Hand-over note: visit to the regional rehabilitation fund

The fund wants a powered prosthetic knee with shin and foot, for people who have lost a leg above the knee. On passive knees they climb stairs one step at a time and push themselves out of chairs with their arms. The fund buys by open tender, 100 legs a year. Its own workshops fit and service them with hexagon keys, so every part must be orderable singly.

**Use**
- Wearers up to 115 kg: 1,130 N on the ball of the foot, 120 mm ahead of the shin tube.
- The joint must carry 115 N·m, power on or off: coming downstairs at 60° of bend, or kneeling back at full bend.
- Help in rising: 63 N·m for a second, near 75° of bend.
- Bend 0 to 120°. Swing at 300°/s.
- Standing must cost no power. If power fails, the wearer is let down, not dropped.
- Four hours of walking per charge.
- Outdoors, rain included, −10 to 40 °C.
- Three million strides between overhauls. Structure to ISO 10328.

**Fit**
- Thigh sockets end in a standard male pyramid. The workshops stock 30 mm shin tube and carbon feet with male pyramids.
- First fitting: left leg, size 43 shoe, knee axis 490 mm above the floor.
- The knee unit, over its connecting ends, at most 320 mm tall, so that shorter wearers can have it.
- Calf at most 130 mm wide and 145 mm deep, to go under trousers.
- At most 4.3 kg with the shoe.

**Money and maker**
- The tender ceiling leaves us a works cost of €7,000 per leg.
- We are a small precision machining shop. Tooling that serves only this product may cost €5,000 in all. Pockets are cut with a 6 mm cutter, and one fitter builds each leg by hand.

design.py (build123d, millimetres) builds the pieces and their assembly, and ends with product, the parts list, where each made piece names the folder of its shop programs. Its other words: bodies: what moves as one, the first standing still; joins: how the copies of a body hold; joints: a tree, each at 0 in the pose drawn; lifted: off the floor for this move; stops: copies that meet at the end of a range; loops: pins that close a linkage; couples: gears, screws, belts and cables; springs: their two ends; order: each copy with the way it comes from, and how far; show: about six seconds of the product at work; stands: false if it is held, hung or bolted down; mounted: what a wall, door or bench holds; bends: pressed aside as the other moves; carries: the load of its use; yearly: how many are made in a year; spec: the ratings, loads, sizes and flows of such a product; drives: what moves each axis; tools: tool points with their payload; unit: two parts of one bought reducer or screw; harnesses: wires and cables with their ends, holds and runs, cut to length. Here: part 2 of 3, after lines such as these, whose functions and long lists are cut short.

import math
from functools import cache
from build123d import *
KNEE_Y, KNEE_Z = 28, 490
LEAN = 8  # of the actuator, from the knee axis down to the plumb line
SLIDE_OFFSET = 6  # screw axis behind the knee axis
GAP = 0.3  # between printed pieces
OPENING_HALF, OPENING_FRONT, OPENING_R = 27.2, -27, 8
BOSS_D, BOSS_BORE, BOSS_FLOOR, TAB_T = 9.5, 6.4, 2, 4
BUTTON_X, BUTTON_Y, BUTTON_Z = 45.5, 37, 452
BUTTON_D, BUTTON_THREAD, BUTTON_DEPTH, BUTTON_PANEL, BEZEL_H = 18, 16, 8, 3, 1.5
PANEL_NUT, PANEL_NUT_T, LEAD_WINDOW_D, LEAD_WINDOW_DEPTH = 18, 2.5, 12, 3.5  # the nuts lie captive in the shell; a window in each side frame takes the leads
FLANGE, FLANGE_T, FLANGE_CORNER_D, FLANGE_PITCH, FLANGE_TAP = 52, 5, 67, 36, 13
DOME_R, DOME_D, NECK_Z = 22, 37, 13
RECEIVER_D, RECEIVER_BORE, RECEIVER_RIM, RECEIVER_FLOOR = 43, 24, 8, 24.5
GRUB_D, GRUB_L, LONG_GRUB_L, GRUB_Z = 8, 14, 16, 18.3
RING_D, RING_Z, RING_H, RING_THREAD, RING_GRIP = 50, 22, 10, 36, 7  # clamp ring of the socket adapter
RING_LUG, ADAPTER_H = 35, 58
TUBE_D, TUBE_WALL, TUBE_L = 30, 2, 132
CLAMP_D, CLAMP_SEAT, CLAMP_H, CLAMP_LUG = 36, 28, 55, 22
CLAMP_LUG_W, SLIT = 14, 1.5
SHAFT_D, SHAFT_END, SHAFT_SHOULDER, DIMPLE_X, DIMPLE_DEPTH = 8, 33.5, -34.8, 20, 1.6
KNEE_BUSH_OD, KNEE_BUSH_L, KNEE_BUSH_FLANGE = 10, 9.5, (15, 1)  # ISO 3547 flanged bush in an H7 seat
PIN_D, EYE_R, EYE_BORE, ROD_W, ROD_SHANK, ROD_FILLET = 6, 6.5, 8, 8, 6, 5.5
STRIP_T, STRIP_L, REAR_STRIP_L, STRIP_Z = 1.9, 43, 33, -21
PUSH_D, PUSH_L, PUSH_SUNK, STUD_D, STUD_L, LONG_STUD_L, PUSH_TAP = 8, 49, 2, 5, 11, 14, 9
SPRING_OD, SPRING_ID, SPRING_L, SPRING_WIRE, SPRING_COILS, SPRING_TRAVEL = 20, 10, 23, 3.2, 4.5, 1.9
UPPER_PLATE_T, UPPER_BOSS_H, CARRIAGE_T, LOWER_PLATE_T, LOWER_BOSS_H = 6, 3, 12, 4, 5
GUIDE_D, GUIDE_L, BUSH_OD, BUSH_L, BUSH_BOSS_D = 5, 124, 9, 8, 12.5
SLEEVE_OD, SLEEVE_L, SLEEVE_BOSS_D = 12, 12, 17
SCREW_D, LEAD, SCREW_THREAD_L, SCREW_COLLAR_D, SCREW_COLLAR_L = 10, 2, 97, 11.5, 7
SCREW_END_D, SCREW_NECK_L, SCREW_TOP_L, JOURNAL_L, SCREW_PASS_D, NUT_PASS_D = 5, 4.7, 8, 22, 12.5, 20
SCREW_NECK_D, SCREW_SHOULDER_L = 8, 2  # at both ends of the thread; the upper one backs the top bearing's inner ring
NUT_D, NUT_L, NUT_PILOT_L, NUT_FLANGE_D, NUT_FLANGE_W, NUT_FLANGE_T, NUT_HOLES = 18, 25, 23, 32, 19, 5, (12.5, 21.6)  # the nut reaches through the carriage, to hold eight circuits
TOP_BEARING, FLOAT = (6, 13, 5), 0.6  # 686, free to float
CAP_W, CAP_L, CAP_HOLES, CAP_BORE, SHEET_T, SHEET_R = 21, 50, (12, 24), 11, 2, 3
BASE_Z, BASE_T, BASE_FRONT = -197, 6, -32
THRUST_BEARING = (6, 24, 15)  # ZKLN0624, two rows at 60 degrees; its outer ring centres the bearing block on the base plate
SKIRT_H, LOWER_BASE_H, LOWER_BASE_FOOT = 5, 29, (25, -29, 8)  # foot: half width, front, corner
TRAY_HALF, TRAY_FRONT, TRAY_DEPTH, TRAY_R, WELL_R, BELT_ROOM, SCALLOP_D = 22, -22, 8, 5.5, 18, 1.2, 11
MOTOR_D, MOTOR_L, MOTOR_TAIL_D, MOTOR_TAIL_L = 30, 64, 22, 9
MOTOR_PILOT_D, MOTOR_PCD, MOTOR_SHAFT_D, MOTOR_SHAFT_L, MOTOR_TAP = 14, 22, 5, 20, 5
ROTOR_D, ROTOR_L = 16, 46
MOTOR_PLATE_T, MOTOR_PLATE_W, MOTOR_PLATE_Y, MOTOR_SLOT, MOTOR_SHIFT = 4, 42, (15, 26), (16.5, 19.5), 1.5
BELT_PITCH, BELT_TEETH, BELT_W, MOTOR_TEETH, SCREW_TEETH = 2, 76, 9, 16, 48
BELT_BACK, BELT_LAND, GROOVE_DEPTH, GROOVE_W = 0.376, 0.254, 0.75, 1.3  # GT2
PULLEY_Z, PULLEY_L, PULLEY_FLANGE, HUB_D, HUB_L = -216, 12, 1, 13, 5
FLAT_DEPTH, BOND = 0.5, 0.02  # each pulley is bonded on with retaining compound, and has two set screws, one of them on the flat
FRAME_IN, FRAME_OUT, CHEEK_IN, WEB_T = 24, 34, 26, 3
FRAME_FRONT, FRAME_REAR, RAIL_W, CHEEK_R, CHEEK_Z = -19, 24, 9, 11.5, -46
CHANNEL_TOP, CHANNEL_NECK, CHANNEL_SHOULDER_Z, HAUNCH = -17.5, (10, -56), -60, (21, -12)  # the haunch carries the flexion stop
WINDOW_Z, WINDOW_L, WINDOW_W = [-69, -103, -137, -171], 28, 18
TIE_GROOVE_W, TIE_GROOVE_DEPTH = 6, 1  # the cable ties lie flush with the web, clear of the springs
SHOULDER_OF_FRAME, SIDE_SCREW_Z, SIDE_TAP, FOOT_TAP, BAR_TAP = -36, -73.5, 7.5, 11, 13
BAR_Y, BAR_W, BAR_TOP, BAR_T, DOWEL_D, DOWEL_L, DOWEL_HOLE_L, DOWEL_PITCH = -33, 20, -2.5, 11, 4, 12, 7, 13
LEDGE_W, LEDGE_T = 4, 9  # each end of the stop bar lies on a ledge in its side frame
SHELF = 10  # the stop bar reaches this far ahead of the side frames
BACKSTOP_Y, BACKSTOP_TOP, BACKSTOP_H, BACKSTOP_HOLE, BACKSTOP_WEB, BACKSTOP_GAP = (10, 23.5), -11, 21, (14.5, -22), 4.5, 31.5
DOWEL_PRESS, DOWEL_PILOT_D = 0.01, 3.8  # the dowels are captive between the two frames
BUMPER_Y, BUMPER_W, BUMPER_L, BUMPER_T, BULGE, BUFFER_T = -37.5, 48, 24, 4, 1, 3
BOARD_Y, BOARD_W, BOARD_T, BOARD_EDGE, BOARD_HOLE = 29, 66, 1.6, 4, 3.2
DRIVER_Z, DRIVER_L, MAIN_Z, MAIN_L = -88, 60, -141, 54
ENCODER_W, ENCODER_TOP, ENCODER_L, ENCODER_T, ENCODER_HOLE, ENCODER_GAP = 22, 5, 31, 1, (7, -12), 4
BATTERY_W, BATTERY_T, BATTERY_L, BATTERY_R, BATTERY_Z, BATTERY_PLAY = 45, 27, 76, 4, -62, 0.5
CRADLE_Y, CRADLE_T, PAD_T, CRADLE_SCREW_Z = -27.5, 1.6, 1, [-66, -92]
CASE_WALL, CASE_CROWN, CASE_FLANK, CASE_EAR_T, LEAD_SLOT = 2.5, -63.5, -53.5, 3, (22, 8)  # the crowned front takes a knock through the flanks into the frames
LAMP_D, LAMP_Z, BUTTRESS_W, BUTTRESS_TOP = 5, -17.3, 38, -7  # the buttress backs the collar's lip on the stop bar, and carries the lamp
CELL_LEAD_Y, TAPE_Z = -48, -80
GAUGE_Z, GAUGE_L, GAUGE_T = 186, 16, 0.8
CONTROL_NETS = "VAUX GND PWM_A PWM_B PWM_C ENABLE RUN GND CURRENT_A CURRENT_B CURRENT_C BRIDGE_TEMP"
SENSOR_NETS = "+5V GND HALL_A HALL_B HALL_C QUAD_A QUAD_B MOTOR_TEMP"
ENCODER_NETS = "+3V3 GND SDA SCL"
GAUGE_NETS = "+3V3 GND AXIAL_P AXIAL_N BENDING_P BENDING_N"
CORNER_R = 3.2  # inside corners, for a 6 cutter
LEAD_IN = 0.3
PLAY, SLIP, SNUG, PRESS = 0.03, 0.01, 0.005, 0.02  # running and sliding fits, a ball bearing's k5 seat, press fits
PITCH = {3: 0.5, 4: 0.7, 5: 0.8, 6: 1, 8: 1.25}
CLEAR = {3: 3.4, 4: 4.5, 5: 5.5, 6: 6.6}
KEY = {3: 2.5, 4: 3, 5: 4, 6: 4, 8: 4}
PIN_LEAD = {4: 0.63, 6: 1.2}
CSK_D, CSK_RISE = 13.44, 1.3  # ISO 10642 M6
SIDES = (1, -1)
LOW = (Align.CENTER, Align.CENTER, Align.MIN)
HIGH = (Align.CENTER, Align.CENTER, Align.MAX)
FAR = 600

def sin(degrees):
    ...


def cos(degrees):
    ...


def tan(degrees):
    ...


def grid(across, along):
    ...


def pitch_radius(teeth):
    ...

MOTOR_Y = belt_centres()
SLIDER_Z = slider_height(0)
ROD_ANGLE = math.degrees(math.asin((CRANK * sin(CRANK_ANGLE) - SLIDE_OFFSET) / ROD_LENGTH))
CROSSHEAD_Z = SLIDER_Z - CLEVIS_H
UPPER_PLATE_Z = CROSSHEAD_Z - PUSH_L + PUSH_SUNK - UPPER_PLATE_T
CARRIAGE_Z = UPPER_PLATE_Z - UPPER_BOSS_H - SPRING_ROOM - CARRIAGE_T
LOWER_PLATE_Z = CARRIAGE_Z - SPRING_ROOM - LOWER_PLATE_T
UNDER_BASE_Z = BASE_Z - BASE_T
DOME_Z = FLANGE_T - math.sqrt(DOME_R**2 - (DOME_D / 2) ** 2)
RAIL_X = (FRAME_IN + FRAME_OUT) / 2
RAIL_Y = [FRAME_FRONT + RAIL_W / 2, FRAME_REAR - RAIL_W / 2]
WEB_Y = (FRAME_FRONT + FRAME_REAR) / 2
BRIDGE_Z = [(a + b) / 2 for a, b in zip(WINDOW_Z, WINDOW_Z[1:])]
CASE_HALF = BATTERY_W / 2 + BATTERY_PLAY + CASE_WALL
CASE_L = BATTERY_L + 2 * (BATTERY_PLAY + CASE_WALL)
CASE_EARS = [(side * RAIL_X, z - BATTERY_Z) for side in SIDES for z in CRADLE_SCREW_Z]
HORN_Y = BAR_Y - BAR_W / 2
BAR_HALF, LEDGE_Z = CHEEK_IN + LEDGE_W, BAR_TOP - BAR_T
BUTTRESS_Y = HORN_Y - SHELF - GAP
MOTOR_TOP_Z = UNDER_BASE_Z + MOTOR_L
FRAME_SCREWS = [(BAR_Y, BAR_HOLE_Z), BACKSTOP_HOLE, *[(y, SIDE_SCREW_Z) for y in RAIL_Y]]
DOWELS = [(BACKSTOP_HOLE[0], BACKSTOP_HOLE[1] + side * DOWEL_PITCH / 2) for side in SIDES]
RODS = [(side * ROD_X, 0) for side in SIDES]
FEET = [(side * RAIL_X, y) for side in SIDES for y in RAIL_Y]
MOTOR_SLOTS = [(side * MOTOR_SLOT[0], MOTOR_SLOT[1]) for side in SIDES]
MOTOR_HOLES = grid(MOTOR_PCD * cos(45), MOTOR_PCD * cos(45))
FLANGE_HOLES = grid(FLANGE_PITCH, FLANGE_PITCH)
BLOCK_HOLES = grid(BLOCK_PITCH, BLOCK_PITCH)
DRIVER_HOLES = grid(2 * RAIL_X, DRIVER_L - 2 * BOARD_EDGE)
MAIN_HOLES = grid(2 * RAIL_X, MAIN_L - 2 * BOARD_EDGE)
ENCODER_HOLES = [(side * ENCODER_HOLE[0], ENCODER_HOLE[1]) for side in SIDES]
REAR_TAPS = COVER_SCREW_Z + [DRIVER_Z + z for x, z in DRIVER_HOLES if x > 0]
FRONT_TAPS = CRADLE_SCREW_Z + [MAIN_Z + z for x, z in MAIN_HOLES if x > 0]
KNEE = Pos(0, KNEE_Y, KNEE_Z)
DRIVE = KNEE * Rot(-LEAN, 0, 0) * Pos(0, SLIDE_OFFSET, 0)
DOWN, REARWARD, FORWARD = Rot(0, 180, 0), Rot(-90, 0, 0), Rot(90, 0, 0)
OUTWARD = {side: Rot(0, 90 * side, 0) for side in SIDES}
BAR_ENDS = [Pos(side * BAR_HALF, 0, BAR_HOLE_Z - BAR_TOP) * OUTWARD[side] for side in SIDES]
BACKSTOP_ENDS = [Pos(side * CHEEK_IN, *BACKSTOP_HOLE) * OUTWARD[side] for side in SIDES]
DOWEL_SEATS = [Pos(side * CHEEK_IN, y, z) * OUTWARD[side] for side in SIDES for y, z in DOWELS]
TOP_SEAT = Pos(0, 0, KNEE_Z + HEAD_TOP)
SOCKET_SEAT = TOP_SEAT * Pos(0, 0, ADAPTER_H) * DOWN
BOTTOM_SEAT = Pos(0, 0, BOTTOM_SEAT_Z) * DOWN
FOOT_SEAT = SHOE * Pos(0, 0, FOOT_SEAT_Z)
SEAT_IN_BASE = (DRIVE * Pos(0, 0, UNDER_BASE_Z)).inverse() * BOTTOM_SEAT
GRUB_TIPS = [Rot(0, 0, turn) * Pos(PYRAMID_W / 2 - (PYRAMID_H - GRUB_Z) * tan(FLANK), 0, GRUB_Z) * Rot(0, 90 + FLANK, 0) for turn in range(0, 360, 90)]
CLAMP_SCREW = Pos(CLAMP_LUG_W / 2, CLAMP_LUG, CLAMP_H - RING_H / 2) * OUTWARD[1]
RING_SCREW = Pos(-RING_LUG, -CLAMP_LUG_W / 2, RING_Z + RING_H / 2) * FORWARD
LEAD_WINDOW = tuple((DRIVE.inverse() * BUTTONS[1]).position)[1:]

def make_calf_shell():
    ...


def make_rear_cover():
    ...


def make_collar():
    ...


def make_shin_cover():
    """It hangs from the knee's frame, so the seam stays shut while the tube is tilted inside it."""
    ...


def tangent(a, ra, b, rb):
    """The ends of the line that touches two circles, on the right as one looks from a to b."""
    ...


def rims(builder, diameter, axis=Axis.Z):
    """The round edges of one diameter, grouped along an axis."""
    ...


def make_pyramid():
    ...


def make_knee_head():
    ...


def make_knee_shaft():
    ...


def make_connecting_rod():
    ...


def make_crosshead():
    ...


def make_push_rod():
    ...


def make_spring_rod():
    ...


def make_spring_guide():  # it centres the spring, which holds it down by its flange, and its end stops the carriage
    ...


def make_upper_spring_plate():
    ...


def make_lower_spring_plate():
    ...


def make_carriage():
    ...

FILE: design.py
def base_outline(half=FRAME_OUT, front=BASE_FRONT, corner=FRAME_FRONT - BASE_FRONT):
    right = [(half - corner, front), (half, front + corner), (half, FRAME_REAR)]
    return right + [(-x, y) for x, y in right[::-1]]


def make_base_plate():
    _, bearing_d, _ = THRUST_BEARING
    with BuildPart() as plate:
        with BuildSketch():
            Polygon(*base_outline(), align=None)
            with Locations(*MOTOR_SLOTS):  # slots to tension the belt
                SlotCenterToCenter(MOTOR_SHIFT, CLEAR[4], rotation=90, mode=Mode.SUBTRACT)
        extrude(amount=BASE_T)
        Hole(bearing_d / 2)
        chamfer(rims(plate, bearing_d)[-1], LEAD_IN)
        for places, diameter in ((BLOCK_HOLES, CLEAR[3]), (FEET, CLEAR[5])):
            with Locations(*places):
                Hole(diameter / 2)
    return plate.part


def make_lower_base():
    with BuildPart() as base:
        for depth, outline in ((0, base_outline()), (SKIRT_H, base_outline()), (LOWER_BASE_H, base_outline(*LOWER_BASE_FOOT))):
            with BuildSketch(Plane.XY.offset(-depth)):
                Polygon(*outline, align=None)
        loft(ruled=True)
        with Locations(SEAT_IN_BASE):  # level seat of the bottom pyramid
            Box(FAR, FAR, LOWER_BASE_H, align=LOW, mode=Mode.SUBTRACT)
            with Locations(*FLANGE_HOLES):
                Cylinder(6 / 2, FLANGE_TAP, align=HIGH, mode=Mode.SUBTRACT)
            with Locations(*FLANGE_HOLES[:2]):  # the rear pair opens into the tray
                Cylinder(6 / 2, FLANGE_TAP + 4, align=HIGH, mode=Mode.SUBTRACT)
        with BuildSketch():  # tray for the retainer and the motor plate
            with Locations((0, TRAY_FRONT)):
                RectangleRounded(2 * TRAY_HALF, FAR, TRAY_R, align=(Align.CENTER, Align.MIN))
        extrude(amount=-TRAY_DEPTH, mode=Mode.SUBTRACT)
        with BuildSketch():  # well for the pulley, open to the rear for the belt
            Circle(WELL_R)
            a, b = tangent((0, 0), pitch_radius(SCREW_TEETH) + BELT_ROOM, (0, MOTOR_Y), pitch_radius(MOTOR_TEETH) + BELT_ROOM)
            Polygon(a, b, (-b[0], b[1]), (-a[0], a[1]), align=None)
        extrude(amount=-LOWER_BASE_H, mode=Mode.SUBTRACT)
        with Locations(*[(x, y, -SKIRT_H) for x, y in FEET]):
            Hole(CLEAR[5] / 2)
            Cylinder(SCALLOP_D / 2, LOWER_BASE_H, align=HIGH, mode=Mode.SUBTRACT)
    return base.part


def make_motor_plate():
    front, rear = MOTOR_PLATE_Y
    with BuildPart() as plate:
        with BuildSketch() as outline:
            right = [(MOTOR_PLATE_W / 2, front), (MOTOR_PLATE_W / 2, rear), (MOTOR_D / 2, rear + (MOTOR_PLATE_W - MOTOR_D) / 2), (MOTOR_D / 2, MOTOR_Y)]
            Polygon(*right, *[(-x, y) for x, y in right[::-1]], align=None)
            fillet(outline.vertices().filter_by(lambda v: v.Y < MOTOR_Y - 1), SHEET_R)
            with Locations((0, MOTOR_Y)):
                Circle(MOTOR_D / 2)
                Circle(MOTOR_PILOT_D / 2 + PLAY, mode=Mode.SUBTRACT)
                with Locations(*MOTOR_HOLES):
                    Circle(CLEAR[3] / 2, mode=Mode.SUBTRACT)
            with Locations(*MOTOR_SLOTS):
                Circle(4 / 2, mode=Mode.SUBTRACT)
        extrude(amount=MOTOR_PLATE_T)
    return plate.part


def frame_feet(side):
    return [Pos(side * RAIL_X, y, BASE_Z) * DOWN for y in RAIL_Y]


def rail_holes(side):
    return [Pos(side * RAIL_X, FRAME_REAR, z) * REARWARD for z in REAR_TAPS] + [Pos(side * RAIL_X, FRAME_FRONT, z) * FORWARD for z in FRONT_TAPS]


def side_frame():
    knee = (-SLIDE_OFFSET, 0)
    back = knee[0] + CHEEK_R
    with BuildPart() as frame:
        with BuildSketch(Plane.YZ.offset(FRAME_IN)) as outline:
            Polygon((FRAME_FRONT, BASE_Z), (FRAME_REAR, BASE_Z), (FRAME_REAR, SHOULDER_OF_FRAME), HAUNCH, (back, HAUNCH[1]), (back, 0), knee, (knee[0], BAR_TOP),
                    (HORN_Y, BAR_TOP), (HORN_Y, LEDGE_Z - LEDGE_T), (FRAME_FRONT, SHOULDER_OF_FRAME), align=None)
            with Locations(knee):
                Circle(CHEEK_R)
            for corner, radius in (((back, HAUNCH[1]), TRAY_R), (HAUNCH, SHEET_R), ((FRAME_FRONT, SHOULDER_OF_FRAME), 12), ((knee[0] - CHEEK_R, BAR_TOP), TRAY_R), ((HORN_Y, BAR_TOP), 1)):
                fillet(outline.vertices().sort_by_distance(corner)[0], radius)
            with Locations(*[(WEB_Y, z) for z in WINDOW_Z]):
                SlotOverall(WINDOW_L, WINDOW_W, rotation=90, mode=Mode.SUBTRACT)
            for places, diameter in (([knee], KNEE_BUSH_OD), (FRAME_SCREWS, CLEAR[4]), (DOWELS, DOWEL_PILOT_D)):
                with Locations(*places):
                    Circle(diameter / 2, mode=Mode.SUBTRACT)
        extrude(amount=FRAME_OUT - FRAME_IN)
        with Locations((0, 0, CHEEK_Z)):  # the cheek steps back beside the knee head
            Box(2 * CHEEK_IN, FAR, FAR, align=LOW, mode=Mode.SUBTRACT)
        with BuildSketch(Plane.YZ) as channel:  # the cage runs between the two rails
            front, rear = FRAME_FRONT + RAIL_W, FRAME_REAR - RAIL_W
            Polygon((front, -FAR), (rear, -FAR), (rear, CHANNEL_SHOULDER_Z), CHANNEL_NECK, (CHANNEL_NECK[0], CHANNEL_TOP), (front, CHANNEL_TOP), align=None)
            fillet(channel.vertices().filter_by(lambda v: v.Y > BASE_Z), CORNER_R)
        extrude(amount=FRAME_OUT - WEB_T, mode=Mode.SUBTRACT)
        with BuildSketch(Plane.YZ):  # rebate for the stop bar, with a relief for its corner
            with Locations((HORN_Y + BAR_W, LEDGE_Z)):
                Rectangle(FAR, FAR, align=(Align.MAX, Align.MIN))
                Circle(CORNER_R, align=(Align.CENTER, Align.MIN))
        extrude(amount=BAR_HALF, mode=Mode.SUBTRACT)
        with Locations(*[(FRAME_OUT - WEB_T, WEB_Y, z) for z in BRIDGE_Z[:2]]):  # grooves for the cable ties
            Box(2 * TIE_GROOVE_DEPTH, TIE_GROOVE_W, WINDOW_L, mode=Mode.SUBTRACT)
        with Locations(Pos(FRAME_OUT, *LEAD_WINDOW) * OUTWARD[1]):  # window for the leads, through the web only
            Cylinder(LEAD_WINDOW_D / 2, LEAD_WINDOW_DEPTH, align=HIGH, mode=Mode.SUBTRACT)
        with Locations(*[Pos(CHEEK_IN, y, z) * OUTWARD[-1] for y, z in DOWELS]):
            Hole((DOWEL_D + PLAY) / 2, DOWEL_HOLE_L)
        chamfer(rims(frame, KNEE_BUSH_OD, Axis.X)[0] + rims(frame, DOWEL_D + PLAY, Axis.X)[0], LEAD_IN)
        with Locations(*frame_feet(1)):
            Cylinder(5 / 2, FOOT_TAP, align=HIGH, mode=Mode.SUBTRACT)
        with Locations(*rail_holes(1)):
            Cylinder(3 / 2, RAIL_W + 1, align=HIGH, mode=Mode.SUBTRACT)
    return frame.part


def make_left_frame():
    with BuildPart() as frame:
        add(side_frame())
        with Locations(*[Pos(FRAME_OUT, y - SLIDE_OFFSET, z) * OUTWARD[1] for y, z in ENCODER_HOLES]):
            Hole(3 / 2)
    return frame.part


def make_right_frame():
    with BuildPart() as frame:
        add(side_frame())
        mirror(about=Plane.YZ, mode=Mode.REPLACE)
    return frame.part


def end_holes(ends):
    """An M4 thread in each end of a bar between the side frames."""
    core, drilled = 4 - PITCH[4], BAR_TAP + 1.6 * PITCH[4]
    with BuildPart() as holes:
        with Locations(*ends):
            Cylinder(4 / 2, BAR_TAP, align=HIGH)
            Cylinder(core / 2, drilled, align=HIGH)
            with Locations((0, 0, -drilled)):
                Cone(0, core / 2, core / 2 / tan(59), align=HIGH)
    return holes.part


def make_stop_bar():
    with BuildPart() as bar:
        with BuildSketch() as outline:
            Rectangle(2 * BAR_HALF, BAR_W)
            with Locations((0, -SHELF / 2)):
                Rectangle(BUMPER_W, BAR_W + SHELF)
            fillet([outline.vertices().sort_by_distance((side * BUMPER_W / 2, -BAR_W / 2))[0] for side in SIDES], CORNER_R)
        extrude(amount=-BAR_T)
        with Locations((0, BUMPER_Y - BAR_Y, -BUMPER_T - BAR_TOP)):  # bed for the bumper, with room to bulge
            Box(FAR, BUMPER_L + 2 * BULGE, BUMPER_T, align=LOW, mode=Mode.SUBTRACT)
        add(end_holes(BAR_ENDS), mode=Mode.SUBTRACT)
    return bar.part


def make_flexion_stop():  # the knee head's heel lands on its two ends, so kneeling doesn't load the linkage
    front, rear = BACKSTOP_Y
    with BuildPart() as bar:
        with BuildSketch(Plane.XY.offset(BACKSTOP_TOP)):
            with Locations((0, rear)):
                Rectangle(2 * CHEEK_IN, rear - front, align=(Align.CENTER, Align.MAX))
            with Locations((0, rear - BACKSTOP_WEB)):  # way for the crank lugs
                RectangleRounded(BACKSTOP_GAP, FAR, CORNER_R, align=(Align.CENTER, Align.MAX), mode=Mode.SUBTRACT)
        extrude(amount=-BACKSTOP_H)
        add(end_holes(BACKSTOP_ENDS), mode=Mode.SUBTRACT)
        with Locations(*DOWEL_SEATS):
            Cylinder((DOWEL_D - DOWEL_PRESS) / 2, DOWEL_HOLE_L, align=HIGH, mode=Mode.SUBTRACT)
    return bar.part


def ring(bore, outside, length):
    with BuildPart() as part:
        with BuildSketch():
            Circle(outside / 2)
            if bore:
                Circle(bore / 2, mode=Mode.SUBTRACT)
        extrude(amount=length)
    return part.part


def pad(width, length, thickness):
    with BuildPart() as part:
        with BuildSketch():
            RectangleRounded(width, length, SHEET_R)
        extrude(amount=thickness)
    return part.part


def make_extension_bumper():
    return pad(BUMPER_W, BUMPER_L, BUMPER_T)


def make_flexion_buffer():
    return ring(PUSH_D + 1, SLEEVE_BOSS_D - 1, BUFFER_T)


def make_shin_tube():  # standard 30 prosthetic tube
    return ring(TUBE_D - 2 * TUBE_WALL, TUBE_D, TUBE_L)


# ======== Electrics


def make_battery_cradle():  # the back of the battery's case; origin: behind the middle of the battery
    rib_x = FRAME_IN + GAP + CASE_WALL / 2
    with BuildPart() as cradle:
        with BuildSketch(Plane.XZ):
            Rectangle(2 * CASE_HALF, CASE_L)
            with Locations(*[(0, z - BATTERY_Z) for z in CRADLE_SCREW_Z]):
                SlotCenterToCenter(2 * RAIL_X, BOSS_D)
        extrude(amount=CRADLE_T)
        with BuildSketch(Plane.XZ.offset(CRADLE_T)):  # posts and ribs that stand on the side frames
            with Locations(*CASE_EARS):
                Circle(BOSS_D / 2 - 0.5)
            with Locations(*[(side * rib_x, -CASE_L / 2) for side in SIDES]):
                Rectangle(CASE_WALL, CHEEK_Z - BATTERY_Z + CASE_L / 2, align=(Align.CENTER, Align.MIN))
        extrude(amount=CRADLE_Y - CRADLE_T - FRAME_FRONT)
        with Locations(*[Pos(x, 0, z) * FORWARD for x, z in CASE_EARS]):
            Hole(CLEAR[3] / 2 + 0.1)
    return cradle.part


def make_battery_case():  # origin: the cradle's
    crown, flank, buttress = (y - CRADLE_Y for y in (CASE_CROWN, CASE_FLANK, BUTTRESS_Y))
    back = (Align.CENTER, Align.MAX)
    with BuildPart() as case:
        with BuildSketch():
            with BuildLine():
                Polyline((CASE_HALF, flank), (CASE_HALF, -CRADLE_T), (-CASE_HALF, -CRADLE_T), (-CASE_HALF, flank))
                ThreePointArc((-CASE_HALF, flank), (0, crown), (CASE_HALF, flank))
            make_face()
        extrude(amount=CASE_L / 2, both=True)
        with BuildSketch(Plane.XZ.offset(CRADLE_T)):
            with Locations(*[(0, z - BATTERY_Z) for z in CRADLE_SCREW_Z]):
                SlotCenterToCenter(2 * RAIL_X, BOSS_D)
        extrude(amount=CASE_EAR_T)
        with BuildSketch() as room:
            Rectangle(BATTERY_W + 2 * BATTERY_PLAY, CRADLE_T + BATTERY_T + PAD_T, align=back)
            fillet(room.vertices().group_by(Axis.Y)[0], BATTERY_R + PAD_T)
        extrude(amount=BATTERY_L / 2 + BATTERY_PLAY, both=True, mode=Mode.SUBTRACT)
        with BuildSketch(Plane.XY.offset(-CASE_L / 2)):  # way out for the leads
            with Locations((0, CELL_LEAD_Y - CRADLE_Y)):
                SlotOverall(*LEAD_SLOT)
        extrude(amount=CASE_WALL, mode=Mode.SUBTRACT)
        with BuildSketch(Plane.YZ):  # buttress; its front is plumb, like the back of the collar's lip
            heights = (BATTERY_Z + CASE_L / 2 - 1, BUTTRESS_TOP)
            front = [((OPENING_FRONT + GAP - KNEE_Y - z * sin(LEAN)) / cos(LEAN) - SLIDE_OFFSET - CRADLE_Y, z - BATTERY_Z) for z in heights]
            Polygon(*[(buttress, z) for _, z in front], *front[::-1], align=None)
        extrude(amount=BUTTRESS_W / 2, both=True)
        with Locations(*[Pos(x, 0, z) * FORWARD for x, z in CASE_EARS]):
            Hole(CLEAR[3] / 2 + 0.1)
        with Locations(Pos(0, 0, LAMP_Z - BATTERY_Z) * FORWARD):
            Hole((LAMP_D + GAP) / 2)
    return case.part


def make_battery_pad():
    return pad(BATTERY_W - 2 * (BATTERY_R + PAD_T), BATTERY_L - 2, PAD_T)


def board(width, length, thickness, holes, middle=0):
    with BuildPart() as card:
        with BuildSketch():
            with Locations((0, middle)):
                RectangleRounded(width, length, SHEET_R)
            with Locations(*holes):
                Circle(BOARD_HOLE / 2, mode=Mode.SUBTRACT)
        extrude(amount=thickness)
    return card.part


def make_driver_board():
    return board(BOARD_W, DRIVER_L, BOARD_T, DRIVER_HOLES)


def make_main_board():
    return board(BOARD_W, MAIN_L, BOARD_T, MAIN_HOLES)


def make_encoder_board():  # origin: on the knee axis
    return board(ENCODER_W, ENCODER_L, ENCODER_T, ENCODER_HOLES, ENCODER_TOP - ENCODER_L / 2)


# ======== Bought units


def make_ball_screw():  # origin: the shoulder on the thrust bearing
    steps = [(SCREW_END_D, PULLEY_L), (THRUST_BEARING[0], JOURNAL_L), (SCREW_COLLAR_D, SCREW_COLLAR_L), (SCREW_NECK_D, SCREW_NECK_L), (SCREW_D, SCREW_THREAD_L),
             (SCREW_NECK_D, SCREW_SHOULDER_L), (TOP_BEARING[0] + SNUG, SCREW_TOP_L)]
    z = -JOURNAL_L - PULLEY_L
    with BuildPart() as screw:
        for diameter, length in steps:
            with Locations((0, 0, z)):
                Cylinder(diameter / 2, length, align=LOW)
            z += length
        chamfer(rims(screw, steps[0][0])[0] + rims(screw, steps[-1][0])[-1], 0.5)
        with Locations((SCREW_END_D - FLAT_DEPTH, 0, -JOURNAL_L - 2)):  # flat for the pulley's set screw
            Box(SCREW_END_D, SCREW_END_D, PULLEY_L, align=HIGH, mode=Mode.SUBTRACT)
    return screw.part


def make_ball_nut():
    with BuildPart() as nut:
        with BuildSketch():
            Circle(NUT_FLANGE_D / 2)
            Rectangle(NUT_FLANGE_W, NUT_FLANGE_D, mode=Mode.INTERSECT)
            with Locations(*grid(*NUT_HOLES)):
                Circle(CLEAR[3] / 2, mode=Mode.SUBTRACT)
        extrude(amount=NUT_FLANGE_T)
        with Locations((0, 0, -NUT_PILOT_L)):
            Cylinder((NUT_D - SLIP) / 2, NUT_PILOT_L + NUT_L, align=LOW)
        chamfer([rims(nut, NUT_D - SLIP)[end][0] for end in (0, -1)], 0.5)
        Hole(SCREW_D / 2 + PLAY)
    return nut.part


def make_die_spring():
    """Rectangular wire with closed and ground ends, at its fitted length."""
    radius, width = (SPRING_OD + SPRING_ID) / 4, (SPRING_OD - SPRING_ID) / 2 - 0.2
    height = SPRING_L - SPRING_WIRE - 0.2
    with BuildPart() as spring:
        with BuildLine() as coil:
            Helix(height / SPRING_COILS, height, radius, center=(0, 0, SPRING_WIRE / 2 + 0.1))
        with BuildSketch(Plane.XZ):
            with Locations((radius, SPRING_WIRE / 2 + 0.1)):
                Rectangle(width, SPRING_WIRE)
        sweep(path=coil.line, is_frenet=True)
        with Locations((0, 0, 0), (0, 0, SPRING_L - 1)):
            add(ring(SPRING_ID, SPRING_OD, 1))
    return spring.part


def make_motor_stator():  # origin: the mounting face; the shaft points down
    with BuildPart() as stator:
        Cylinder(MOTOR_D / 2, MOTOR_L, align=LOW)
        chamfer(stator.edges().filter_by(GeomType.CIRCLE), 0.5)
        Cylinder(MOTOR_TAIL_D / 2, MOTOR_L + MOTOR_TAIL_L, align=LOW)  # encoder
        Cylinder(MOTOR_PILOT_D / 2, 1.5, align=HIGH)
        Cylinder(MOTOR_SHAFT_D / 2 + PLAY, 2 * (MOTOR_L + MOTOR_TAIL_L - 2), mode=Mode.SUBTRACT)
        with Locations((0, 0, MOTOR_L / 2)):
            Cylinder(ROTOR_D / 2 + 0.4, ROTOR_L + 0.2, mode=Mode.SUBTRACT)
        with Locations(*MOTOR_HOLES):
            Cylinder(3 / 2, MOTOR_TAP, align=LOW, mode=Mode.SUBTRACT)
    return stator.part


def make_motor_rotor():
    with BuildPart() as rotor:
        with Locations((0, 0, -MOTOR_SHAFT_L)):
            Cylinder(MOTOR_SHAFT_D / 2, MOTOR_SHAFT_L + MOTOR_L + MOTOR_TAIL_L - 3, align=LOW)
        chamfer(rims(rotor, MOTOR_SHAFT_D)[0], LEAD_IN)
        with Locations((0, 0, MOTOR_L / 2)):
            Cylinder(ROTOR_D / 2, ROTOR_L)
        with Locations((MOTOR_SHAFT_D - FLAT_DEPTH, 0, -MOTOR_SHAFT_L)):
            Box(MOTOR_SHAFT_D, MOTOR_SHAFT_D, PULLEY_L + HUB_L, align=LOW, mode=Mode.SUBTRACT)
    return rotor.part


def pulley_screws(bore, hub=0):
    """Where the tips of a pulley's two set screws bear: on the flat, and a quarter turn from it."""
    z = (PULLEY_L + hub - PULLEY_FLANGE) / 2 if hub else 0
    return [Rot(0, 0, turn) * Pos(bore / 2 - flat, 0, z) * OUTWARD[1] for turn, flat in ((0, FLAT_DEPTH), (90, 0))]


def make_pulley(teeth, bore, screw_d, hub=0):
    """Flanged; the set screws go into the hub or, without one, between the teeth."""
    tip = pitch_radius(teeth) - BELT_LAND
    with BuildPart() as pulley:
        with BuildSketch():
            Circle(tip)
            with PolarLocations(tip, teeth):
                SlotOverall(2 * GROOVE_DEPTH, GROOVE_W, mode=Mode.SUBTRACT)
        extrude(amount=PULLEY_L / 2 - PULLEY_FLANGE, both=True)
        with Locations(*[(0, 0, side * (PULLEY_L - PULLEY_FLANGE) / 2) for side in SIDES]):
            Cylinder(tip + 1.8, PULLEY_FLANGE)
        if hub:
            with Locations((0, 0, PULLEY_L / 2)):
                Cylinder(HUB_D / 2, hub, align=LOW)
        Hole((bore + BOND) / 2)
        with Locations(*[place * Pos(0, 0, -1) for place in pulley_screws(bore, hub)]):
            Cylinder(screw_d / 2, 2 * tip, align=LOW, mode=Mode.SUBTRACT)
    return pulley.part


def make_belt():  # round both pulleys; the teeth in mesh are left off
    screw, motor = (0, 0), (0, MOTOR_Y)
    with BuildPart() as belt:
        with BuildSketch():
            for rise, mode in ((BELT_BACK, Mode.ADD), (-BELT_LAND, Mode.SUBTRACT)):
                large, small = pitch_radius(SCREW_TEETH) + rise, pitch_radius(MOTOR_TEETH) + rise
                a, b = tangent(screw, large, motor, small)
                Polygon(a, b, (-b[0], b[1]), (-a[0], a[1]), align=None, mode=mode)
                Circle(large, mode=mode)
                with Locations(motor):
                    Circle(small, mode=mode)
            run = math.dist(a, b)
            steps = [k * BELT_PITCH / run for k in range(3, int(run / BELT_PITCH) - 1)]
            with Locations(*[(side * (a[0] + (b[0] - a[0]) * t), a[1] + (b[1] - a[1]) * t) for side in SIDES for t in steps]):
                Circle(0.55)
        extrude(amount=BELT_W / 2, both=True)
    return belt.part


def make_bush(bore, seat, length):
    return ring(bore, seat + PRESS, length)


def make_inner_ring(bore, outside, width):
    return ring(bore, bore + 0.32 * (outside - bore), width)


def make_outer_ring(bore, outside, width):
    return ring(bore + 0.32 * (outside - bore) + 0.1, outside, width)


def make_knee_bush():  # origin: under the flange
    flange_d, flange_t = KNEE_BUSH_FLANGE
    with BuildPart() as bush:
        Cylinder((KNEE_BUSH_OD + PRESS) / 2, KNEE_BUSH_L - flange_t, align=LOW)
        Cylinder(flange_d / 2, flange_t, align=HIGH)
        chamfer(rims(bush, KNEE_BUSH_OD + PRESS)[-1], LEAD_IN)
        Hole((SHAFT_D + PLAY) / 2)
    return bush.part


def make_slide_strip(length):  # origin: the middle of its upper edge on the rail
    with BuildPart() as strip:
        Box(FRAME_OUT - WEB_T - CHEEK_IN, STRIP_T, length, align=(Align.CENTER, Align.MIN, Align.MAX))
    return strip.part


def make_guide_shaft():
    with BuildPart() as shaft:
        Cylinder(GUIDE_D / 2, GUIDE_L, align=LOW)
        chamfer(shaft.edges().filter_by(GeomType.CIRCLE), LEAD_IN)
    return shaft.part


def make_pin(diameter, length):  # ISO 8734; origin: the tapered end
    taper = PIN_LEAD[diameter]
    with BuildPart() as pin:
        with BuildSketch(Plane.XZ):
            Polygon((0, 0), (diameter / 2 - taper * tan(15), 0), (diameter / 2, taper), (diameter / 2, length), (0, length), align=None)
        revolve()
        fillet(rims(pin, diameter)[-1], 0.08 * diameter)
    return pin.part


def receiver(outline):
    """A standard pyramid receiver, about the seat of the pyramid that it takes. outline: radius and height, from its rim on."""
    with BuildPart() as body:
        with BuildSketch(Plane.XZ):
            Polygon((0, RECEIVER_RIM), (RECEIVER_D / 2 - 2, RECEIVER_RIM), (RECEIVER_D / 2, RECEIVER_RIM + 2), *outline, align=None)
            with Locations((0, DOME_Z)):
                Circle(DOME_R, mode=Mode.SUBTRACT)
            Rectangle(RECEIVER_BORE, 2 * RECEIVER_FLOOR, mode=Mode.SUBTRACT)
        revolve()
        with Locations(*GRUB_TIPS):
            Cylinder(GRUB_D / 2, RECEIVER_D / 2, align=LOW, mode=Mode.SUBTRACT)
    return body.part


def clamped(body, screw, inward, bore, floor):
    """Gives a receiver a slit clamp. screw: where the clamp screw's head bears; inward: from there to the axis, in degrees about the screw."""
    middle = screw * Pos(0, 0, -CLAMP_LUG_W / 2) * Rot(0, 0, inward)
    reach = math.hypot(middle.position.X, middle.position.Y)
    with BuildPart() as clamp:
        add(body)
        with BuildSketch(Plane(middle)):
            Circle(RING_H / 2)
            Rectangle(reach - bore / 2, RING_H, align=(Align.MIN, Align.CENTER))
        extrude(amount=CLAMP_LUG_W / 2, both=True)
        with Locations((0, 0, floor)):
            Cylinder(bore / 2, FAR, align=LOW, mode=Mode.SUBTRACT)
        with Locations(middle):
            Box(2 * (reach - bore / 2) + 2, max(RING_H, 2 * (middle.position.Z - floor) - 4), SLIT, mode=Mode.SUBTRACT)
            Cylinder(5 / 2, CLAMP_LUG_W, mode=Mode.SUBTRACT)
            Cylinder(CLEAR[5] / 2, CLAMP_LUG_W / 2, align=LOW, mode=Mode.SUBTRACT)
    return clamp.part


def make_socket_adapter():
    top = RING_Z + RING_H
    body = receiver([(RECEIVER_D / 2 + 1, RING_Z), (RING_D / 2 - 1, RING_Z), (RING_D / 2, RING_Z + 1), (RING_D / 2, top - 1), (RING_D / 2 - 1, top), (0, top)])
    return clamped(body, RING_SCREW, 0, RING_THREAD, top - RING_GRIP)


def make_socket_receiver():
    shoulder = ADAPTER_H - RING_Z - RING_H - 0.5
    return receiver([(RECEIVER_D / 2 + 1, shoulder - 5), (RECEIVER_D / 2 - 1, shoulder), (RING_THREAD / 2, shoulder), (RING_THREAD / 2, shoulder + RING_GRIP), (0, shoulder + RING_GRIP)])


def make_tube_clamp():
    body = receiver([(RECEIVER_D / 2, RING_Z), (CLAMP_D / 2, CLAMP_SEAT + 2), (CLAMP_D / 2, CLAMP_H), (0, CLAMP_H)])
    return clamped(body, CLAMP_SCREW, -90, TUBE_D, CLAMP_SEAT)


def make_battery():
    with BuildPart() as battery:
        with BuildSketch():
            RectangleRounded(BATTERY_W, BATTERY_T, BATTERY_R)
        extrude(amount=BATTERY_L / 2, both=True)
    return battery.part


def panel_body(face_d, face_h):
    """A round panel part: bezel, threaded barrel and a raised face."""
    with BuildPart() as body:
        Cylinder(BUTTON_D / 2, BEZEL_H, align=LOW)
        chamfer(rims(body, BUTTON_D)[-1], 1)
        Cylinder(face_d / 2, BEZEL_H + face_h, align=LOW)
        Cylinder(BUTTON_THREAD / 2, BUTTON_DEPTH, align=HIGH)
    return body.part


def make_power_button():
    return panel_body(12, 0.6)


def make_charging_socket():
    return panel_body(14, 0.3)


def make_lamp():
    with BuildPart() as lamp:
        Cylinder(LAMP_D / 2, 8.6, align=LOW)
        fillet(rims(lamp, LAMP_D)[-1], LAMP_D / 2 - 0.1)
        Cylinder(LAMP_D / 2 + 0.4, 1, align=LOW)
    return lamp.part


def screw_from(head, d, length, key):
    """A screw with a hexagon socket. head: its outline as radius and height, from the shank up."""
    tip, top = 0.12 * d, head[-1][1]
    with BuildPart() as screw:
        with BuildSketch(Plane.XZ):
            Polygon((0, -length), (d / 2 - tip, -length), (d / 2, tip - length), *head, (0, top), align=None)
        revolve()
        with BuildSketch(Plane.XY.offset(top)):
            RegularPolygon(key / 2, 6, major_radius=False)
        extrude(amount=-0.42 * d, mode=Mode.SUBTRACT)
    return screw.part


def make_cap_screw(d, length):
    radius = 0.75 * d + 0.5
    return screw_from([(d / 2, 0), (radius, 0), (radius, 0.9 * d), (0.9 * radius, d)], d, length, KEY[d])


def make_button_screw(d, length):
    return screw_from([(d / 2, 0), (0.95 * d, 0), (0.95 * d, 0.08 * d), (0.86 * d, 0.22 * d), (0.42 * d, 0.55 * d)], d, length, d / 2 + 0.5)


def make_countersunk_screw(d, length):
    return screw_from([(d / 2, (d - CSK_D) / 2), (CSK_D / 2, 0)], d, length, KEY[d])


def make_set_screw(d, length):
    return screw_from([(d / 2, 0)], d, length, d / 2)


def make_cone_point_screw(d, length):
    with BuildPart() as screw:
        add(make_set_screw(d, length))
        with Locations((0, 0, -length)):
            Cone(0, length, length, align=LOW, mode=Mode.INTERSECT)
    return screw.part

def make_nut(d, flats, height):
    with BuildPart() as nut:
        Cylinder(flats / 2 / cos(30), height, align=LOW)
        chamfer(nut.edges().filter_by(GeomType.CIRCLE), min(0.07 * flats, height / 4))
        with BuildSketch():
            RegularPolygon(flats / 2, 6, major_radius=False, rotation=30)
        extrude(amount=height, mode=Mode.INTERSECT)
        Hole(d / 2)
    return nut.part


def make_dome_nut():  # DIN 1587 M5
    with BuildPart() as nut:
        Cylinder(3.8, 10, align=LOW)
        fillet(rims(nut, 7.6)[-1], 3.6)
        add(make_nut(STUD_D, 8, 4))
        Cylinder(STUD_D / 2, 6, align=LOW, mode=Mode.SUBTRACT)
    return nut.part


def make_stop_nut():  # ISO 7040 M5
    with BuildPart() as nut:
        add(make_nut(STUD_D, 8, 4.7))
        add(ring(STUD_D, 7, 6.2))
    return nut.part


# ======== The product


def copies(name, last=1, first=1):
    return [f"{name}-{k}" for k in range(first, last + 1)]


def on_drive(x, y, z):
    return list((DRIVE * Pos(x, y, z)).position)


def along_drive(x, y, z):
    return list((Rot(-LEAN, 0, 0) * Pos(x, y, z)).position)


def axis_of(place):
    return list(place.z_axis.direction)


def thread(male, d, place, length, pitch=None):
    """A thread that runs from a place along its z."""
    return {"male": male, "d": d, "pitch": pitch or PITCH[d], "from": list(place.position), "to": list((place * Pos(0, 0, length)).position)}


def made(name, material, finish, **more):
    return {name: {"folder": name.lower().replace(" ", "_"), "material": material, "finish": finish, **more}}


def bought(name, material, finish, grams, **more):
    return {"bought": name, "material": material, "finish": finish, "grams": grams, **more}


def put(names, side, travel):
    return {"put": [names] if isinstance(names, str) else names, "from": side, "travel": travel}


def put_copies(steps):
    return [name for step in steps for name in step.get("put") or put_copies(step["steps"]) if not name.startswith("@")]


def way(*points):
    return [on_drive(*point) for point in points]


def lead(unit, at, out, row):
    return {"on": unit, "by": "lead", "at": on_drive(*at), "out": out, "row": row}


def socket(board_name, ref, **more):
    return {"board": f"{board_name} board-1", "ref": ref, **more}


def tie(side, z):
    """A cable tie round a bridge between two windows of a side frame."""
    return {"tie": "Left frame-1" if side > 0 else "Right frame-1", "at": on_drive(side * (FRAME_OUT + 2.1), WEB_Y, z), "along": REAR}


def tape(y):
    return {"by": "tape", "on": "Battery case-1", "at": on_drive(CASE_HALF + 1.1, y, TAPE_Z), "along": DOWN_SCREW}


def wires(first, second, nets, size, colours, amps=0.1):
    """Pin 1 to pin 1, and so on."""
    return [[net, f"{first}.{pin}", f"{second}.{pin}", f"{size} {colour}", amps] for pin, (net, colour) in enumerate(zip(nets.split(), colours.split()), 1)]


def grub_steps(seat, first, name="Adjusting screw, thread lock"):
    return [put(f"{name}-{first + k}", axis_of(seat * tip), 20) for k, tip in enumerate(GRUB_TIPS)]


UP_SCREW, DOWN_SCREW, REAR, FRONT = along_drive(0, 0, 1), along_drive(0, 0, -1), along_drive(0, 1, 0), along_drive(0, -1, 0)
LEFT, RIGHT, BEHIND, AHEAD, ABOVE, BELOW = [1, 0, 0], [-1, 0, 0], [0, 1, 0], [0, -1, 0], [0, 0, 1], [0, 0, -1]
ALLOY, ANODISED, BLACK_ANODISED, SILVER = "aluminium 7075-T6", "aluminium", "#1c1c1e anodised aluminium", "#d0d3da paint"
MOTOR = "brushless four-pole servo motor 30 x 64, 200 W, 36 V, 20.6 mNm/A, with Hall sensors and 1024-count encoder"
BALL_SCREW = "ground ball screw and nut 10 x 2, eight circuits, thread 97 long, ends and flange to drawing, 5.5 kN dynamic, 14 kN static"
THRUST = "axial angular contact ball bearing ZKLN0624-2Z, 6 x 24 x 15, two rows at 60 degrees, shielded, 6.9 kN dynamic, 8.5 kN static"
ADAPTER = "rotatable double pyramid receiver, M36 x 1.5 clamp ring, 125 kg"
PROSTHETIC_FOOT = "carbon prosthetic foot, size 27, with pyramid and foam shell"
SIGNAL_WIRE, RAINBOW, BOARDS_IN = "AWG28 PTFE", "red black brown orange yellow green blue violet grey white pink turquoise", "Encoder board screw, thread lock-1"
GRUB_THREADS = [thread(False, GRUB_D, tip * Pos(0, 0, 5), 9) for tip in GRUB_TIPS]

# Supply: 22.2 V from the battery, up to 9 A, through the driver board's 10 A fuse to the motor bridge, which gives 5 A without end and 20 A for a second.
#   25.2 V 0.65 A from the charging socket, through a diode and a 1 A fuse, to the battery.
#   Behind a 0.5 A fuse and the power button's latch, on the driver board: 12 V 20 mA (gate drivers) and 3.3 V 5 mA (current amplifiers);
#   on the main board, by "Control": 5 V 55 mA (Hall sensors, motor encoder, beeper) and 3.3 V 100 mA (controller, inertial sensor, knee encoder, load gauge, radio).
# Motor: bridge on the driver board, "Motor phases"; its Hall sensors, encoder and thermistor reach the main board by "Motor sensors".
# Knee encoder, load gauge (weight and moment in the shin tube), lamp and cell thermistor: main board, each by the harness of its name.
#   The main board also has the beeper that warns of a low battery, and the radio by which the knee is set up for its wearer.
# Power button: driver board, "Power button". It is also the stop: held for a second, it switches the drive off without the controller, until it is pressed again.
# Damper: driver board, by "Motor phases". Whenever the bridge is off (stop, flat battery, blown fuse, reset, or more than 27 V from braking into a full pack),
#   three transistors short the windings; the motor's own voltage is enough to hold them on. The knee then yields against 18 N m s/rad at 15 degrees,
#   30 at 30 and 58 at 60, and the heat goes into the motor. No wire crosses the knee.
HARNESSES = [
    {"name": "Battery", "after": BOARDS_IN,
     "ends": {"cells": lead("Battery-1", (-7, CELL_LEAD_Y, BATTERY_Z - BATTERY_L / 2), DOWN_SCREW, LEFT), "driver": socket("Driver", "J1")},
     "holds": {"frame": tie(-1, BRIDGE_Z[1])},
     "runs": [{"via": ["cells", 80, *way((-16, -47, -109), (-31, -34, -109), (-36.5, -20, -112)), "frame", 70, *way((-36.5, 24, -124), (-33, 35, -136), (-24, 37, -141)), "driver"], "cover": "braid"}],
     "wires": wires("cells", "driver", "GND BAT", "AWG18 silicone", "black red", 5)},
    {"name": "Motor phases", "after": BOARDS_IN,
     "ends": {"motor": lead("Motor stator-1", (MOTOR_D / 2, MOTOR_Y, MOTOR_TOP_Z - 6), LEFT, REAR), "driver": socket("Driver", "J2")},
     "runs": [["motor", 50, *way((26, 42, -147), (29, 34, -146), (21, 32, -139)), "driver"]],
     "wires": wires("motor", "driver", "PHASE_A PHASE_B PHASE_C", "AWG18 silicone", "red black white", 5)},
    {"name": "Motor sensors", "after": BOARDS_IN,
     "ends": {"motor": lead("Motor stator-1", (MOTOR_TAIL_D / 2, MOTOR_Y, MOTOR_TOP_Z + 6), LEFT, REAR), "main": socket("Main", "J2")},
     "holds": {"frame": tie(1, BRIDGE_Z[1])},
     "runs": [{"via": ["motor", 65, *way((29, 40, -131), (36, 26, -124)), "frame", 75, *way((36, -24, -127), (33, -38, -136), (24, -46, -141)), "main"], "cover": "braid"}],
     "wires": wires("motor", "main", SENSOR_NETS, SIGNAL_WIRE, RAINBOW)},
    {"name": "Control", "after": BOARDS_IN,
     "ends": {"driver": socket("Driver", "J3"), "main": socket("Main", "J1")},
     "holds": {"frame": tie(1, BRIDGE_Z[0])},
     "runs": [{"via": ["driver", 55, *way((32.5, 41.5, -87), (36, 32, -87)), "frame", 90, *way((36, -22, -96), (31, -41, -112), (20, -48, -126)), "main"], "cover": "braid"}],
     "wires": wires("driver", "main", CONTROL_NETS, SIGNAL_WIRE, RAINBOW)},
    {"name": "Knee encoder", "after": BOARDS_IN,
     "ends": {"encoder": socket("Encoder", "J1"), "main": socket("Main", "J3")},
     "holds": {"case": tape(-38)},
     "runs": [["encoder", 75, *way((36, -12, -42), (34, -29, -50), (28, -38, -62)), "case", 51, *way((26.5, -41, -104), (19, -44, -115)), "main"]],
     "wires": wires("encoder", "main", ENCODER_NETS, SIGNAL_WIRE, RAINBOW)},
    {"name": "Lamp", "after": BOARDS_IN,
     "ends": {"lamp": lead("Lamp-1", (0, BUTTRESS_Y + 1, LAMP_Z), REAR, LEFT), "main": socket("Main", "J4", keyed="by the length of its wires")},
     "holds": {"case": tape(-46)},
     "runs": [["lamp", 95, *way((6, -46, -17.5), (22, -47, -18), (28, -47, -30)), "case", 60, *way((26.5, -46, -106), (12, -45, -116)), "main"]],
     "wires": wires("lamp", "main", "LAMP LAMP_RETURN", SIGNAL_WIRE, RAINBOW)},
    {"name": "Cell thermistor", "after": BOARDS_IN,
     "ends": {"cells": lead("Battery-1", (2, CELL_LEAD_Y, BATTERY_Z - BATTERY_L / 2), DOWN_SCREW, LEFT), "main": socket("Main", "J5", keyed="by the length of its wires")},
     "runs": [["cells", 32, *way((1, -50, -116)), "main"]],
     "wires": wires("cells", "main", "CELL_TEMP GND", SIGNAL_WIRE, "white black")},
    {"name": "Load gauge", "after": "Clamp screw, thread lock-2",  # with slack for the tube's tilt
     "ends": {"gauge": {"on": "Load gauge-1", "by": "lead", "at": [0, -TUBE_D / 2 - GAUGE_T, GAUGE_Z + GAUGE_L - 3], "out": AHEAD, "row": LEFT}, "main": socket("Main", "J6")},
     "holds": {"base": {"by": "tape", "on": "Lower base-1", "at": on_drive(10, BASE_FRONT - 1.3, UNDER_BASE_Z - SKIRT_H / 2), "along": UP_SCREW}},
     "runs": [{"via": ["gauge", 106, [4, -23, 212], [10, -24, 240], [10, -28.5, 262], "base", 36, "main"], "cover": "twisted"}],
     "wires": wires("gauge", "main", GAUGE_NETS, SIGNAL_WIRE, RAINBOW)},
    *[{"name": name, "after": f"{name}-1",
       "ends": {"panel": {"on": f"{name}-1", "by": "lead", "at": [side * (BUTTON_X - BUTTON_DEPTH), BUTTON_Y, BUTTON_Z], "out": [-side, 0, 0], "row": ABOVE},
                "driver": socket("Driver", ref, keyed="by the length of its wires")},
       "runs": [["panel", 50, *way((side * 35.3, 16, -37), (side * 35, 26, -38), (side * 24, 31, -42)), "driver"]],
       "wires": wires("panel", "driver", nets, SIGNAL_WIRE, RAINBOW, amps)}
      for name, side, ref, nets, amps in (("Power button", -1, "J5", "BUTTON GND", 0.01), ("Charging socket", 1, "J4", "CHARGE GND", 0.65))],
]

# The series springs stand between cage and carriage, and are counted with the cage
BODIES = {
    "thigh": ["Knee head-1", "Knee shaft-1", "Pyramid-1", "Crank pin-1", "Encoder magnet-1", "Shaft set screw, thread lock-1", "Socket adapter-1", "Socket receiver-1", "Clamp screw, thread lock-1",
              *copies("Pyramid screw, thread lock", 4), *copies("Adapter screw, thread lock", 4), *copies("Adjusting screw, thread lock", 4)],
    "rod": ["Connecting rod-1", *copies("Rod bush", 2)],
    "cage": ["Crosshead-1", "Slider pin-1", "Upper spring plate-1", "Lower spring plate-1", *copies("Push rod", 2), *copies("Spring rod", 2), *copies("Dome nut, thread lock", 2),
             *copies("Cage nut", 2), *copies("Guide bush", 2), *copies("Guide bush", 6, 5), *copies("Series spring", 4), *copies("Spring guide", 4)],
    "carriage": ["Carriage-1", "Ball nut-1", *copies("Carriage screw, thread lock", 4), *copies("Guide bush", 4, 3)],
    "screw": ["Ball screw-1", "Screw pulley-1", *copies("Screw pulley set screw, thread lock", 2), "Bearing spacer-1", "Bearing nut, thread lock-1", "Top bearing inner ring-1", "Thrust bearing inner ring-1"],
    "rotor": ["Motor rotor-1", "Motor pulley-1", *copies("Motor pulley set screw, thread lock", 2)],
}

ORDER = [
    {"put": ["Bearing block-1"]},
    put("Bearing shim-1", DOWN_SCREW, 20),
    put(["Thrust bearing inner ring-1", "Thrust bearing outer ring-1"], DOWN_SCREW, 20),
    put("Base plate-1", DOWN_SCREW, 15),
    put("Bearing retainer-1", DOWN_SCREW, 10),
    put(copies("Retainer screw, thread lock", 4), DOWN_SCREW, 20),
    put(copies("Guide shaft", 2), UP_SCREW, 15),
    {"group": "carriage", "steps": [{"put": ["Carriage-1"]}, put(copies("Guide bush", 4, 3), UP_SCREW, 15)]},
    {"group": "lower plate", "steps": [{"put": ["Lower spring plate-1"]}, put(copies("Guide bush", 6, 5), UP_SCREW, 15)]},
    {"group": "rods", "steps": [
        {"put": ["Upper spring plate-1"]},
        put(copies("Guide bush", 2), UP_SCREW, 15),
        put(copies("Spring rod", 2), DOWN_SCREW, 25),
        put(copies("Push rod", 2), UP_SCREW, 15),  # tightened by the flats, with thread lock; the push rods' flats hold against the nuts later
        put(copies("Spring guide", 2), DOWN_SCREW, 80),
    ]},
    {"group": "cage", "steps": [
        {"put": ["Ball screw-1", "Ball nut-1"]},
        put("@carriage", DOWN_SCREW, 120),
        put(copies("Carriage screw, thread lock", 4), UP_SCREW, 60),
        put(copies("Series spring", 2), UP_SCREW, 50),
        put("@rods", UP_SCREW, 100),
        put(copies("Series spring", 4, 3), DOWN_SCREW, 100),
        put(copies("Spring guide", 4, 3), DOWN_SCREW, 100),
        put("@lower plate", DOWN_SCREW, 90),
        put(copies("Cage nut", 2), DOWN_SCREW, 15),
    ]},
    put("@cage", UP_SCREW, 160),
    put("Bearing spacer-1", DOWN_SCREW, 25),
    put("Bearing nut, thread lock-1", DOWN_SCREW, 25),
    put("Screw pulley-1", DOWN_SCREW, 20),
    put("Screw pulley set screw, thread lock-1", LEFT, 20),
    put("Screw pulley set screw, thread lock-2", REAR, 20),
    {"group": "upper base", "steps": [{"put": ["Upper base-1"]}, put(copies("Push rod sleeve", 2), UP_SCREW, 20), put(copies("Flexion buffer", 2), UP_SCREW, 10)]},
    put("@upper base", UP_SCREW, 70),
    put(["Top bearing inner ring-1", "Top bearing outer ring-1"], UP_SCREW, 20),
    put("Bearing cap-1", UP_SCREW, 15),
    put(copies("Cap screw, thread lock", 4), UP_SCREW, 15),
    {"group": "motor", "steps": [
        {"put": ["Motor stator-1", "Motor rotor-1"]},
        put("Motor pulley-1", DOWN_SCREW, 25),
        put("Motor pulley set screw, thread lock-1", LEFT, 10),
        put("Motor pulley set screw, thread lock-2", REAR, 10),
        put("Motor plate-1", DOWN_SCREW, 30),
        put(copies("Motor screw, thread lock", 4), DOWN_SCREW, 25),
    ]},
    put("@motor", REAR, 40),
    {"put": ["Timing belt-1"], "in_place": "wound"},  # endless: slipped over the pulleys before the motor is drawn back
    *[{"put": [name], "path": [along_drive(0, 0, 12), [30 * side, 0, 0]]} for name, side in zip(copies("Tensioning screw, thread lock", 2), SIDES)],
    {"group": "rod", "steps": [{"put": ["Connecting rod-1"]}, put(copies("Rod bush", 2), LEFT, 15), put("Crosshead-1", DOWN_SCREW, 25), put("Slider pin-1", LEFT, 45)]},
    put("@rod", UP_SCREW, 20),
    put(copies("Dome nut, thread lock", 2), UP_SCREW, 15),
    put("Knee head-1", AHEAD, 40),
    put("Crank pin-1", LEFT, 50),
    {"group": "stop bar", "steps": [{"put": ["Stop bar-1"]}, put("Extension bumper-1", UP_SCREW, 10)]},
    {"group": "flexion stop", "steps": [{"put": ["Flexion stop-1"]}, put(copies("Dowel", 2), LEFT, 10), put(copies("Dowel", 4, 3), RIGHT, 10)]},
    {"group": "left frame", "steps": [{"put": ["Left frame-1"]}, put(["Knee bush-1", "Slide strip-1", "Rear slide strip-1"], RIGHT, 15), put("@stop bar", RIGHT, 15), put("@flexion stop", RIGHT, 15)]},
    {"group": "right frame", "steps": [{"put": ["Right frame-1"]}, put(["Knee bush-2", "Slide strip-2", "Rear slide strip-2"], LEFT, 15)]},
    put("@left frame", LEFT, 70),
    put("@right frame", RIGHT, 20),
    put("Knee shaft-1", RIGHT, 75),
    put(copies("Frame screw, thread lock", 4), LEFT, 20),
    put(copies("Frame screw, thread lock", 8, 5), RIGHT, 20),
    put("Shaft set screw, thread lock-1", BEHIND, 20),
    put("Encoder magnet-1", LEFT, 10),
    put("Lower base-1", DOWN_SCREW, 30),
    put(copies("Base screw, thread lock", 4), DOWN_SCREW, 45),
    put("Pyramid-2", BELOW, 15),
    put(copies("Pyramid screw, thread lock", 8, 5), BELOW, 25),
    put("Pyramid-1", ABOVE, 15),
    put(copies("Pyramid screw, thread lock", 4), ABOVE, 25),
    {"group": "battery", "steps": [{"put": ["Battery case-1"]}, put("Lamp-1", REAR, 15), put("Battery pad-1", REAR, 40), put("Battery-1", REAR, 40), put("Battery cradle-1", REAR, 10)]},
    put("@battery", FRONT, 40),
    put(copies("Cradle screw, thread lock", 4), FRONT, 45),
    *[put(names, side, 25) for board_name, count, side in (("Driver", 4, REAR), ("Main", 4, FRONT), ("Encoder", 2, LEFT))
      for names in (copies(f"{board_name} spacer", count), f"{board_name} board-1", copies(f"{board_name} board screw, thread lock", count))],
    put("Tube clamp-1", BELOW, 25),
    *grub_steps(BOTTOM_SEAT, 5),
    {"group": "tube", "steps": [{"put": ["Shin tube-1"]}, put("Load gauge-1", ABOVE, 60)]},
    put("@tube", BELOW, 35),
    put("Clamp screw, thread lock-2", axis_of(BOTTOM_SEAT * CLAMP_SCREW), 20),
    {"group": "calf shell", "steps": [{"put": ["Calf shell-1"]}, put("Panel nut-1", RIGHT, 15), put("Panel nut-2", LEFT, 15)]},
    put("@calf shell", DOWN_SCREW, 400),
    put("Charging socket-1", LEFT, 20),  # screwed in from outside, once the shell has passed the harnesses
    put("Power button-1", RIGHT, 20),
    put("Shin cover-1", BELOW, 220),  # with the rear cover off, it slides down onto the foam and bares the adjusting screws
    put("Rear cover-1", REAR, 60),
    put(copies("Cover screw, thread lock", 4), REAR, 50),
    put(copies("Shin cover screw, thread lock", 2), REAR, 50),
    put("Collar-1", ABOVE, 120),
    put("Ankle foam-1", BELOW, 80),
    put("Tube clamp-2", BELOW, 60),
    put("Clamp screw, thread lock-3", axis_of(FOOT_SEAT * CLAMP_SCREW), 45),
    put(["Foot keel-1", "Foot pyramid-1", "Foot shell-1"], BELOW, 25),
    *grub_steps(FOOT_SEAT, 9),
    put("Sock-1", BELOW, 170),  # sock and shoe are pulled on over the toes
    put("Shoe-1", BELOW, 120),
    put(["Socket adapter-1", "Socket receiver-1"], ABOVE, 25),
    put("Clamp screw, thread lock-1", axis_of(TOP_SEAT * RING_SCREW), 20),
    *grub_steps(TOP_SEAT, 1, "Adapter screw, thread lock"),
    *grub_steps(SOCKET_SEAT, 1),
]

if __name__ == "__main__":
    pyramid, push_rod, spring_rod, tube_clamp, die_spring = make_pyramid(), make_push_rod(), make_spring_rod(), make_tube_clamp(), make_die_spring()
    buffer, knee_bush, spring_guide = make_flexion_buffer(), make_knee_bush(), make_spring_guide()
    slide_strip, rear_strip = make_slide_strip(STRIP_L), make_slide_strip(REAR_STRIP_L)
    guide_bush, sleeve, rod_bush = make_bush(GUIDE_D + PLAY, BUSH_OD, BUSH_L), make_bush(PUSH_D + SLIP, SLEEVE_OD, SLEEVE_L), make_bush(PIN_D + PLAY, EYE_BORE, ROD_W)
    guide_shaft, dowel = make_guide_shaft(), make_pin(DOWEL_D, DOWEL_L)
    short_spacer, long_spacer, encoder_spacer = (ring(BOARD_HOLE, 6, length) for length in (BOARD_Y - FRAME_REAR, BOARD_Y + FRAME_FRONT, ENCODER_GAP))
    m3x8, m3x12, m3x16, m3x20, m4x10, m4x16 = (make_button_screw(*size) for size in ((3, 8), (3, 12), (3, 16), (3, 20), (4, 10), (4, 16)))
    nut_screw, foot_screw, flange_screw, grub = make_cap_screw(3, 12), make_cap_screw(5, 20), make_countersunk_screw(6, 16), make_set_screw(GRUB_D, GRUB_L)
    dome_nut, stop_nut, panel_nut = make_dome_nut(), make_stop_nut(), make_nut(BUTTON_THREAD, PANEL_NUT, PANEL_NUT_T)
    screw_pulley, motor_pulley = DRIVE * Pos(0, 0, PULLEY_Z), DRIVE * Pos(0, MOTOR_Y, PULLEY_Z)
    slider, motor = DRIVE * Pos(0, 0, SLIDER_Z), DRIVE * Pos(0, MOTOR_Y, UNDER_BASE_Z)
    rod = slider * Rot(-ROD_ANGLE, 0, 0) * OUTWARD[-1]
    cradle = DRIVE * Pos(0, CRADLE_Y, BATTERY_Z)
    bush_heights = (UPPER_PLATE_Z + UPPER_PLATE_T, CARRIAGE_Z + CARRIAGE_T, LOWER_PLATE_Z + LOWER_PLATE_T + LOWER_BOSS_H)
    assembly = Compound(children=[
        Location() * make_calf_shell(),  # Calf shell-1
        Location() * make_rear_cover(),  # Rear cover-1
        Location() * make_collar(),  # Collar-1
        Location() * make_shin_cover(),  # Shin cover-1
        *[seat * pyramid for seat in (TOP_SEAT, BOTTOM_SEAT)],  # Pyramid
        KNEE * make_knee_head(),  # Knee head-1
        KNEE * OUTWARD[1] * make_knee_shaft(),  # Knee shaft-1
        rod * make_connecting_rod(),  # Connecting rod-1
        DRIVE * Pos(0, 0, CROSSHEAD_Z) * make_crosshead(),  # Crosshead-1
        *[DRIVE * Pos(x, y, CROSSHEAD_Z - PUSH_L) * push_rod for x, y in RODS],  # Push rod
        *[DRIVE * Pos(x, y, LOWER_PLATE_Z + LOWER_PLATE_T) * spring_rod for x, y in RODS],  # Spring rod
        *[DRIVE * Pos(x, y, z) * turn * spring_guide for z, turn in ((UPPER_PLATE_Z - UPPER_BOSS_H, DOWN), (LOWER_PLATE_Z + LOWER_PLATE_T, Pos())) for x, y in RODS],  # Spring guide
        DRIVE * Pos(0, 0, UPPER_PLATE_Z) * make_upper_spring_plate(),  # Upper spring plate-1
        DRIVE * Pos(0, 0, CARRIAGE_Z) * make_carriage(),  # Carriage-1
        DRIVE * Pos(0, 0, LOWER_PLATE_Z) * make_lower_spring_plate(),  # Lower spring plate-1
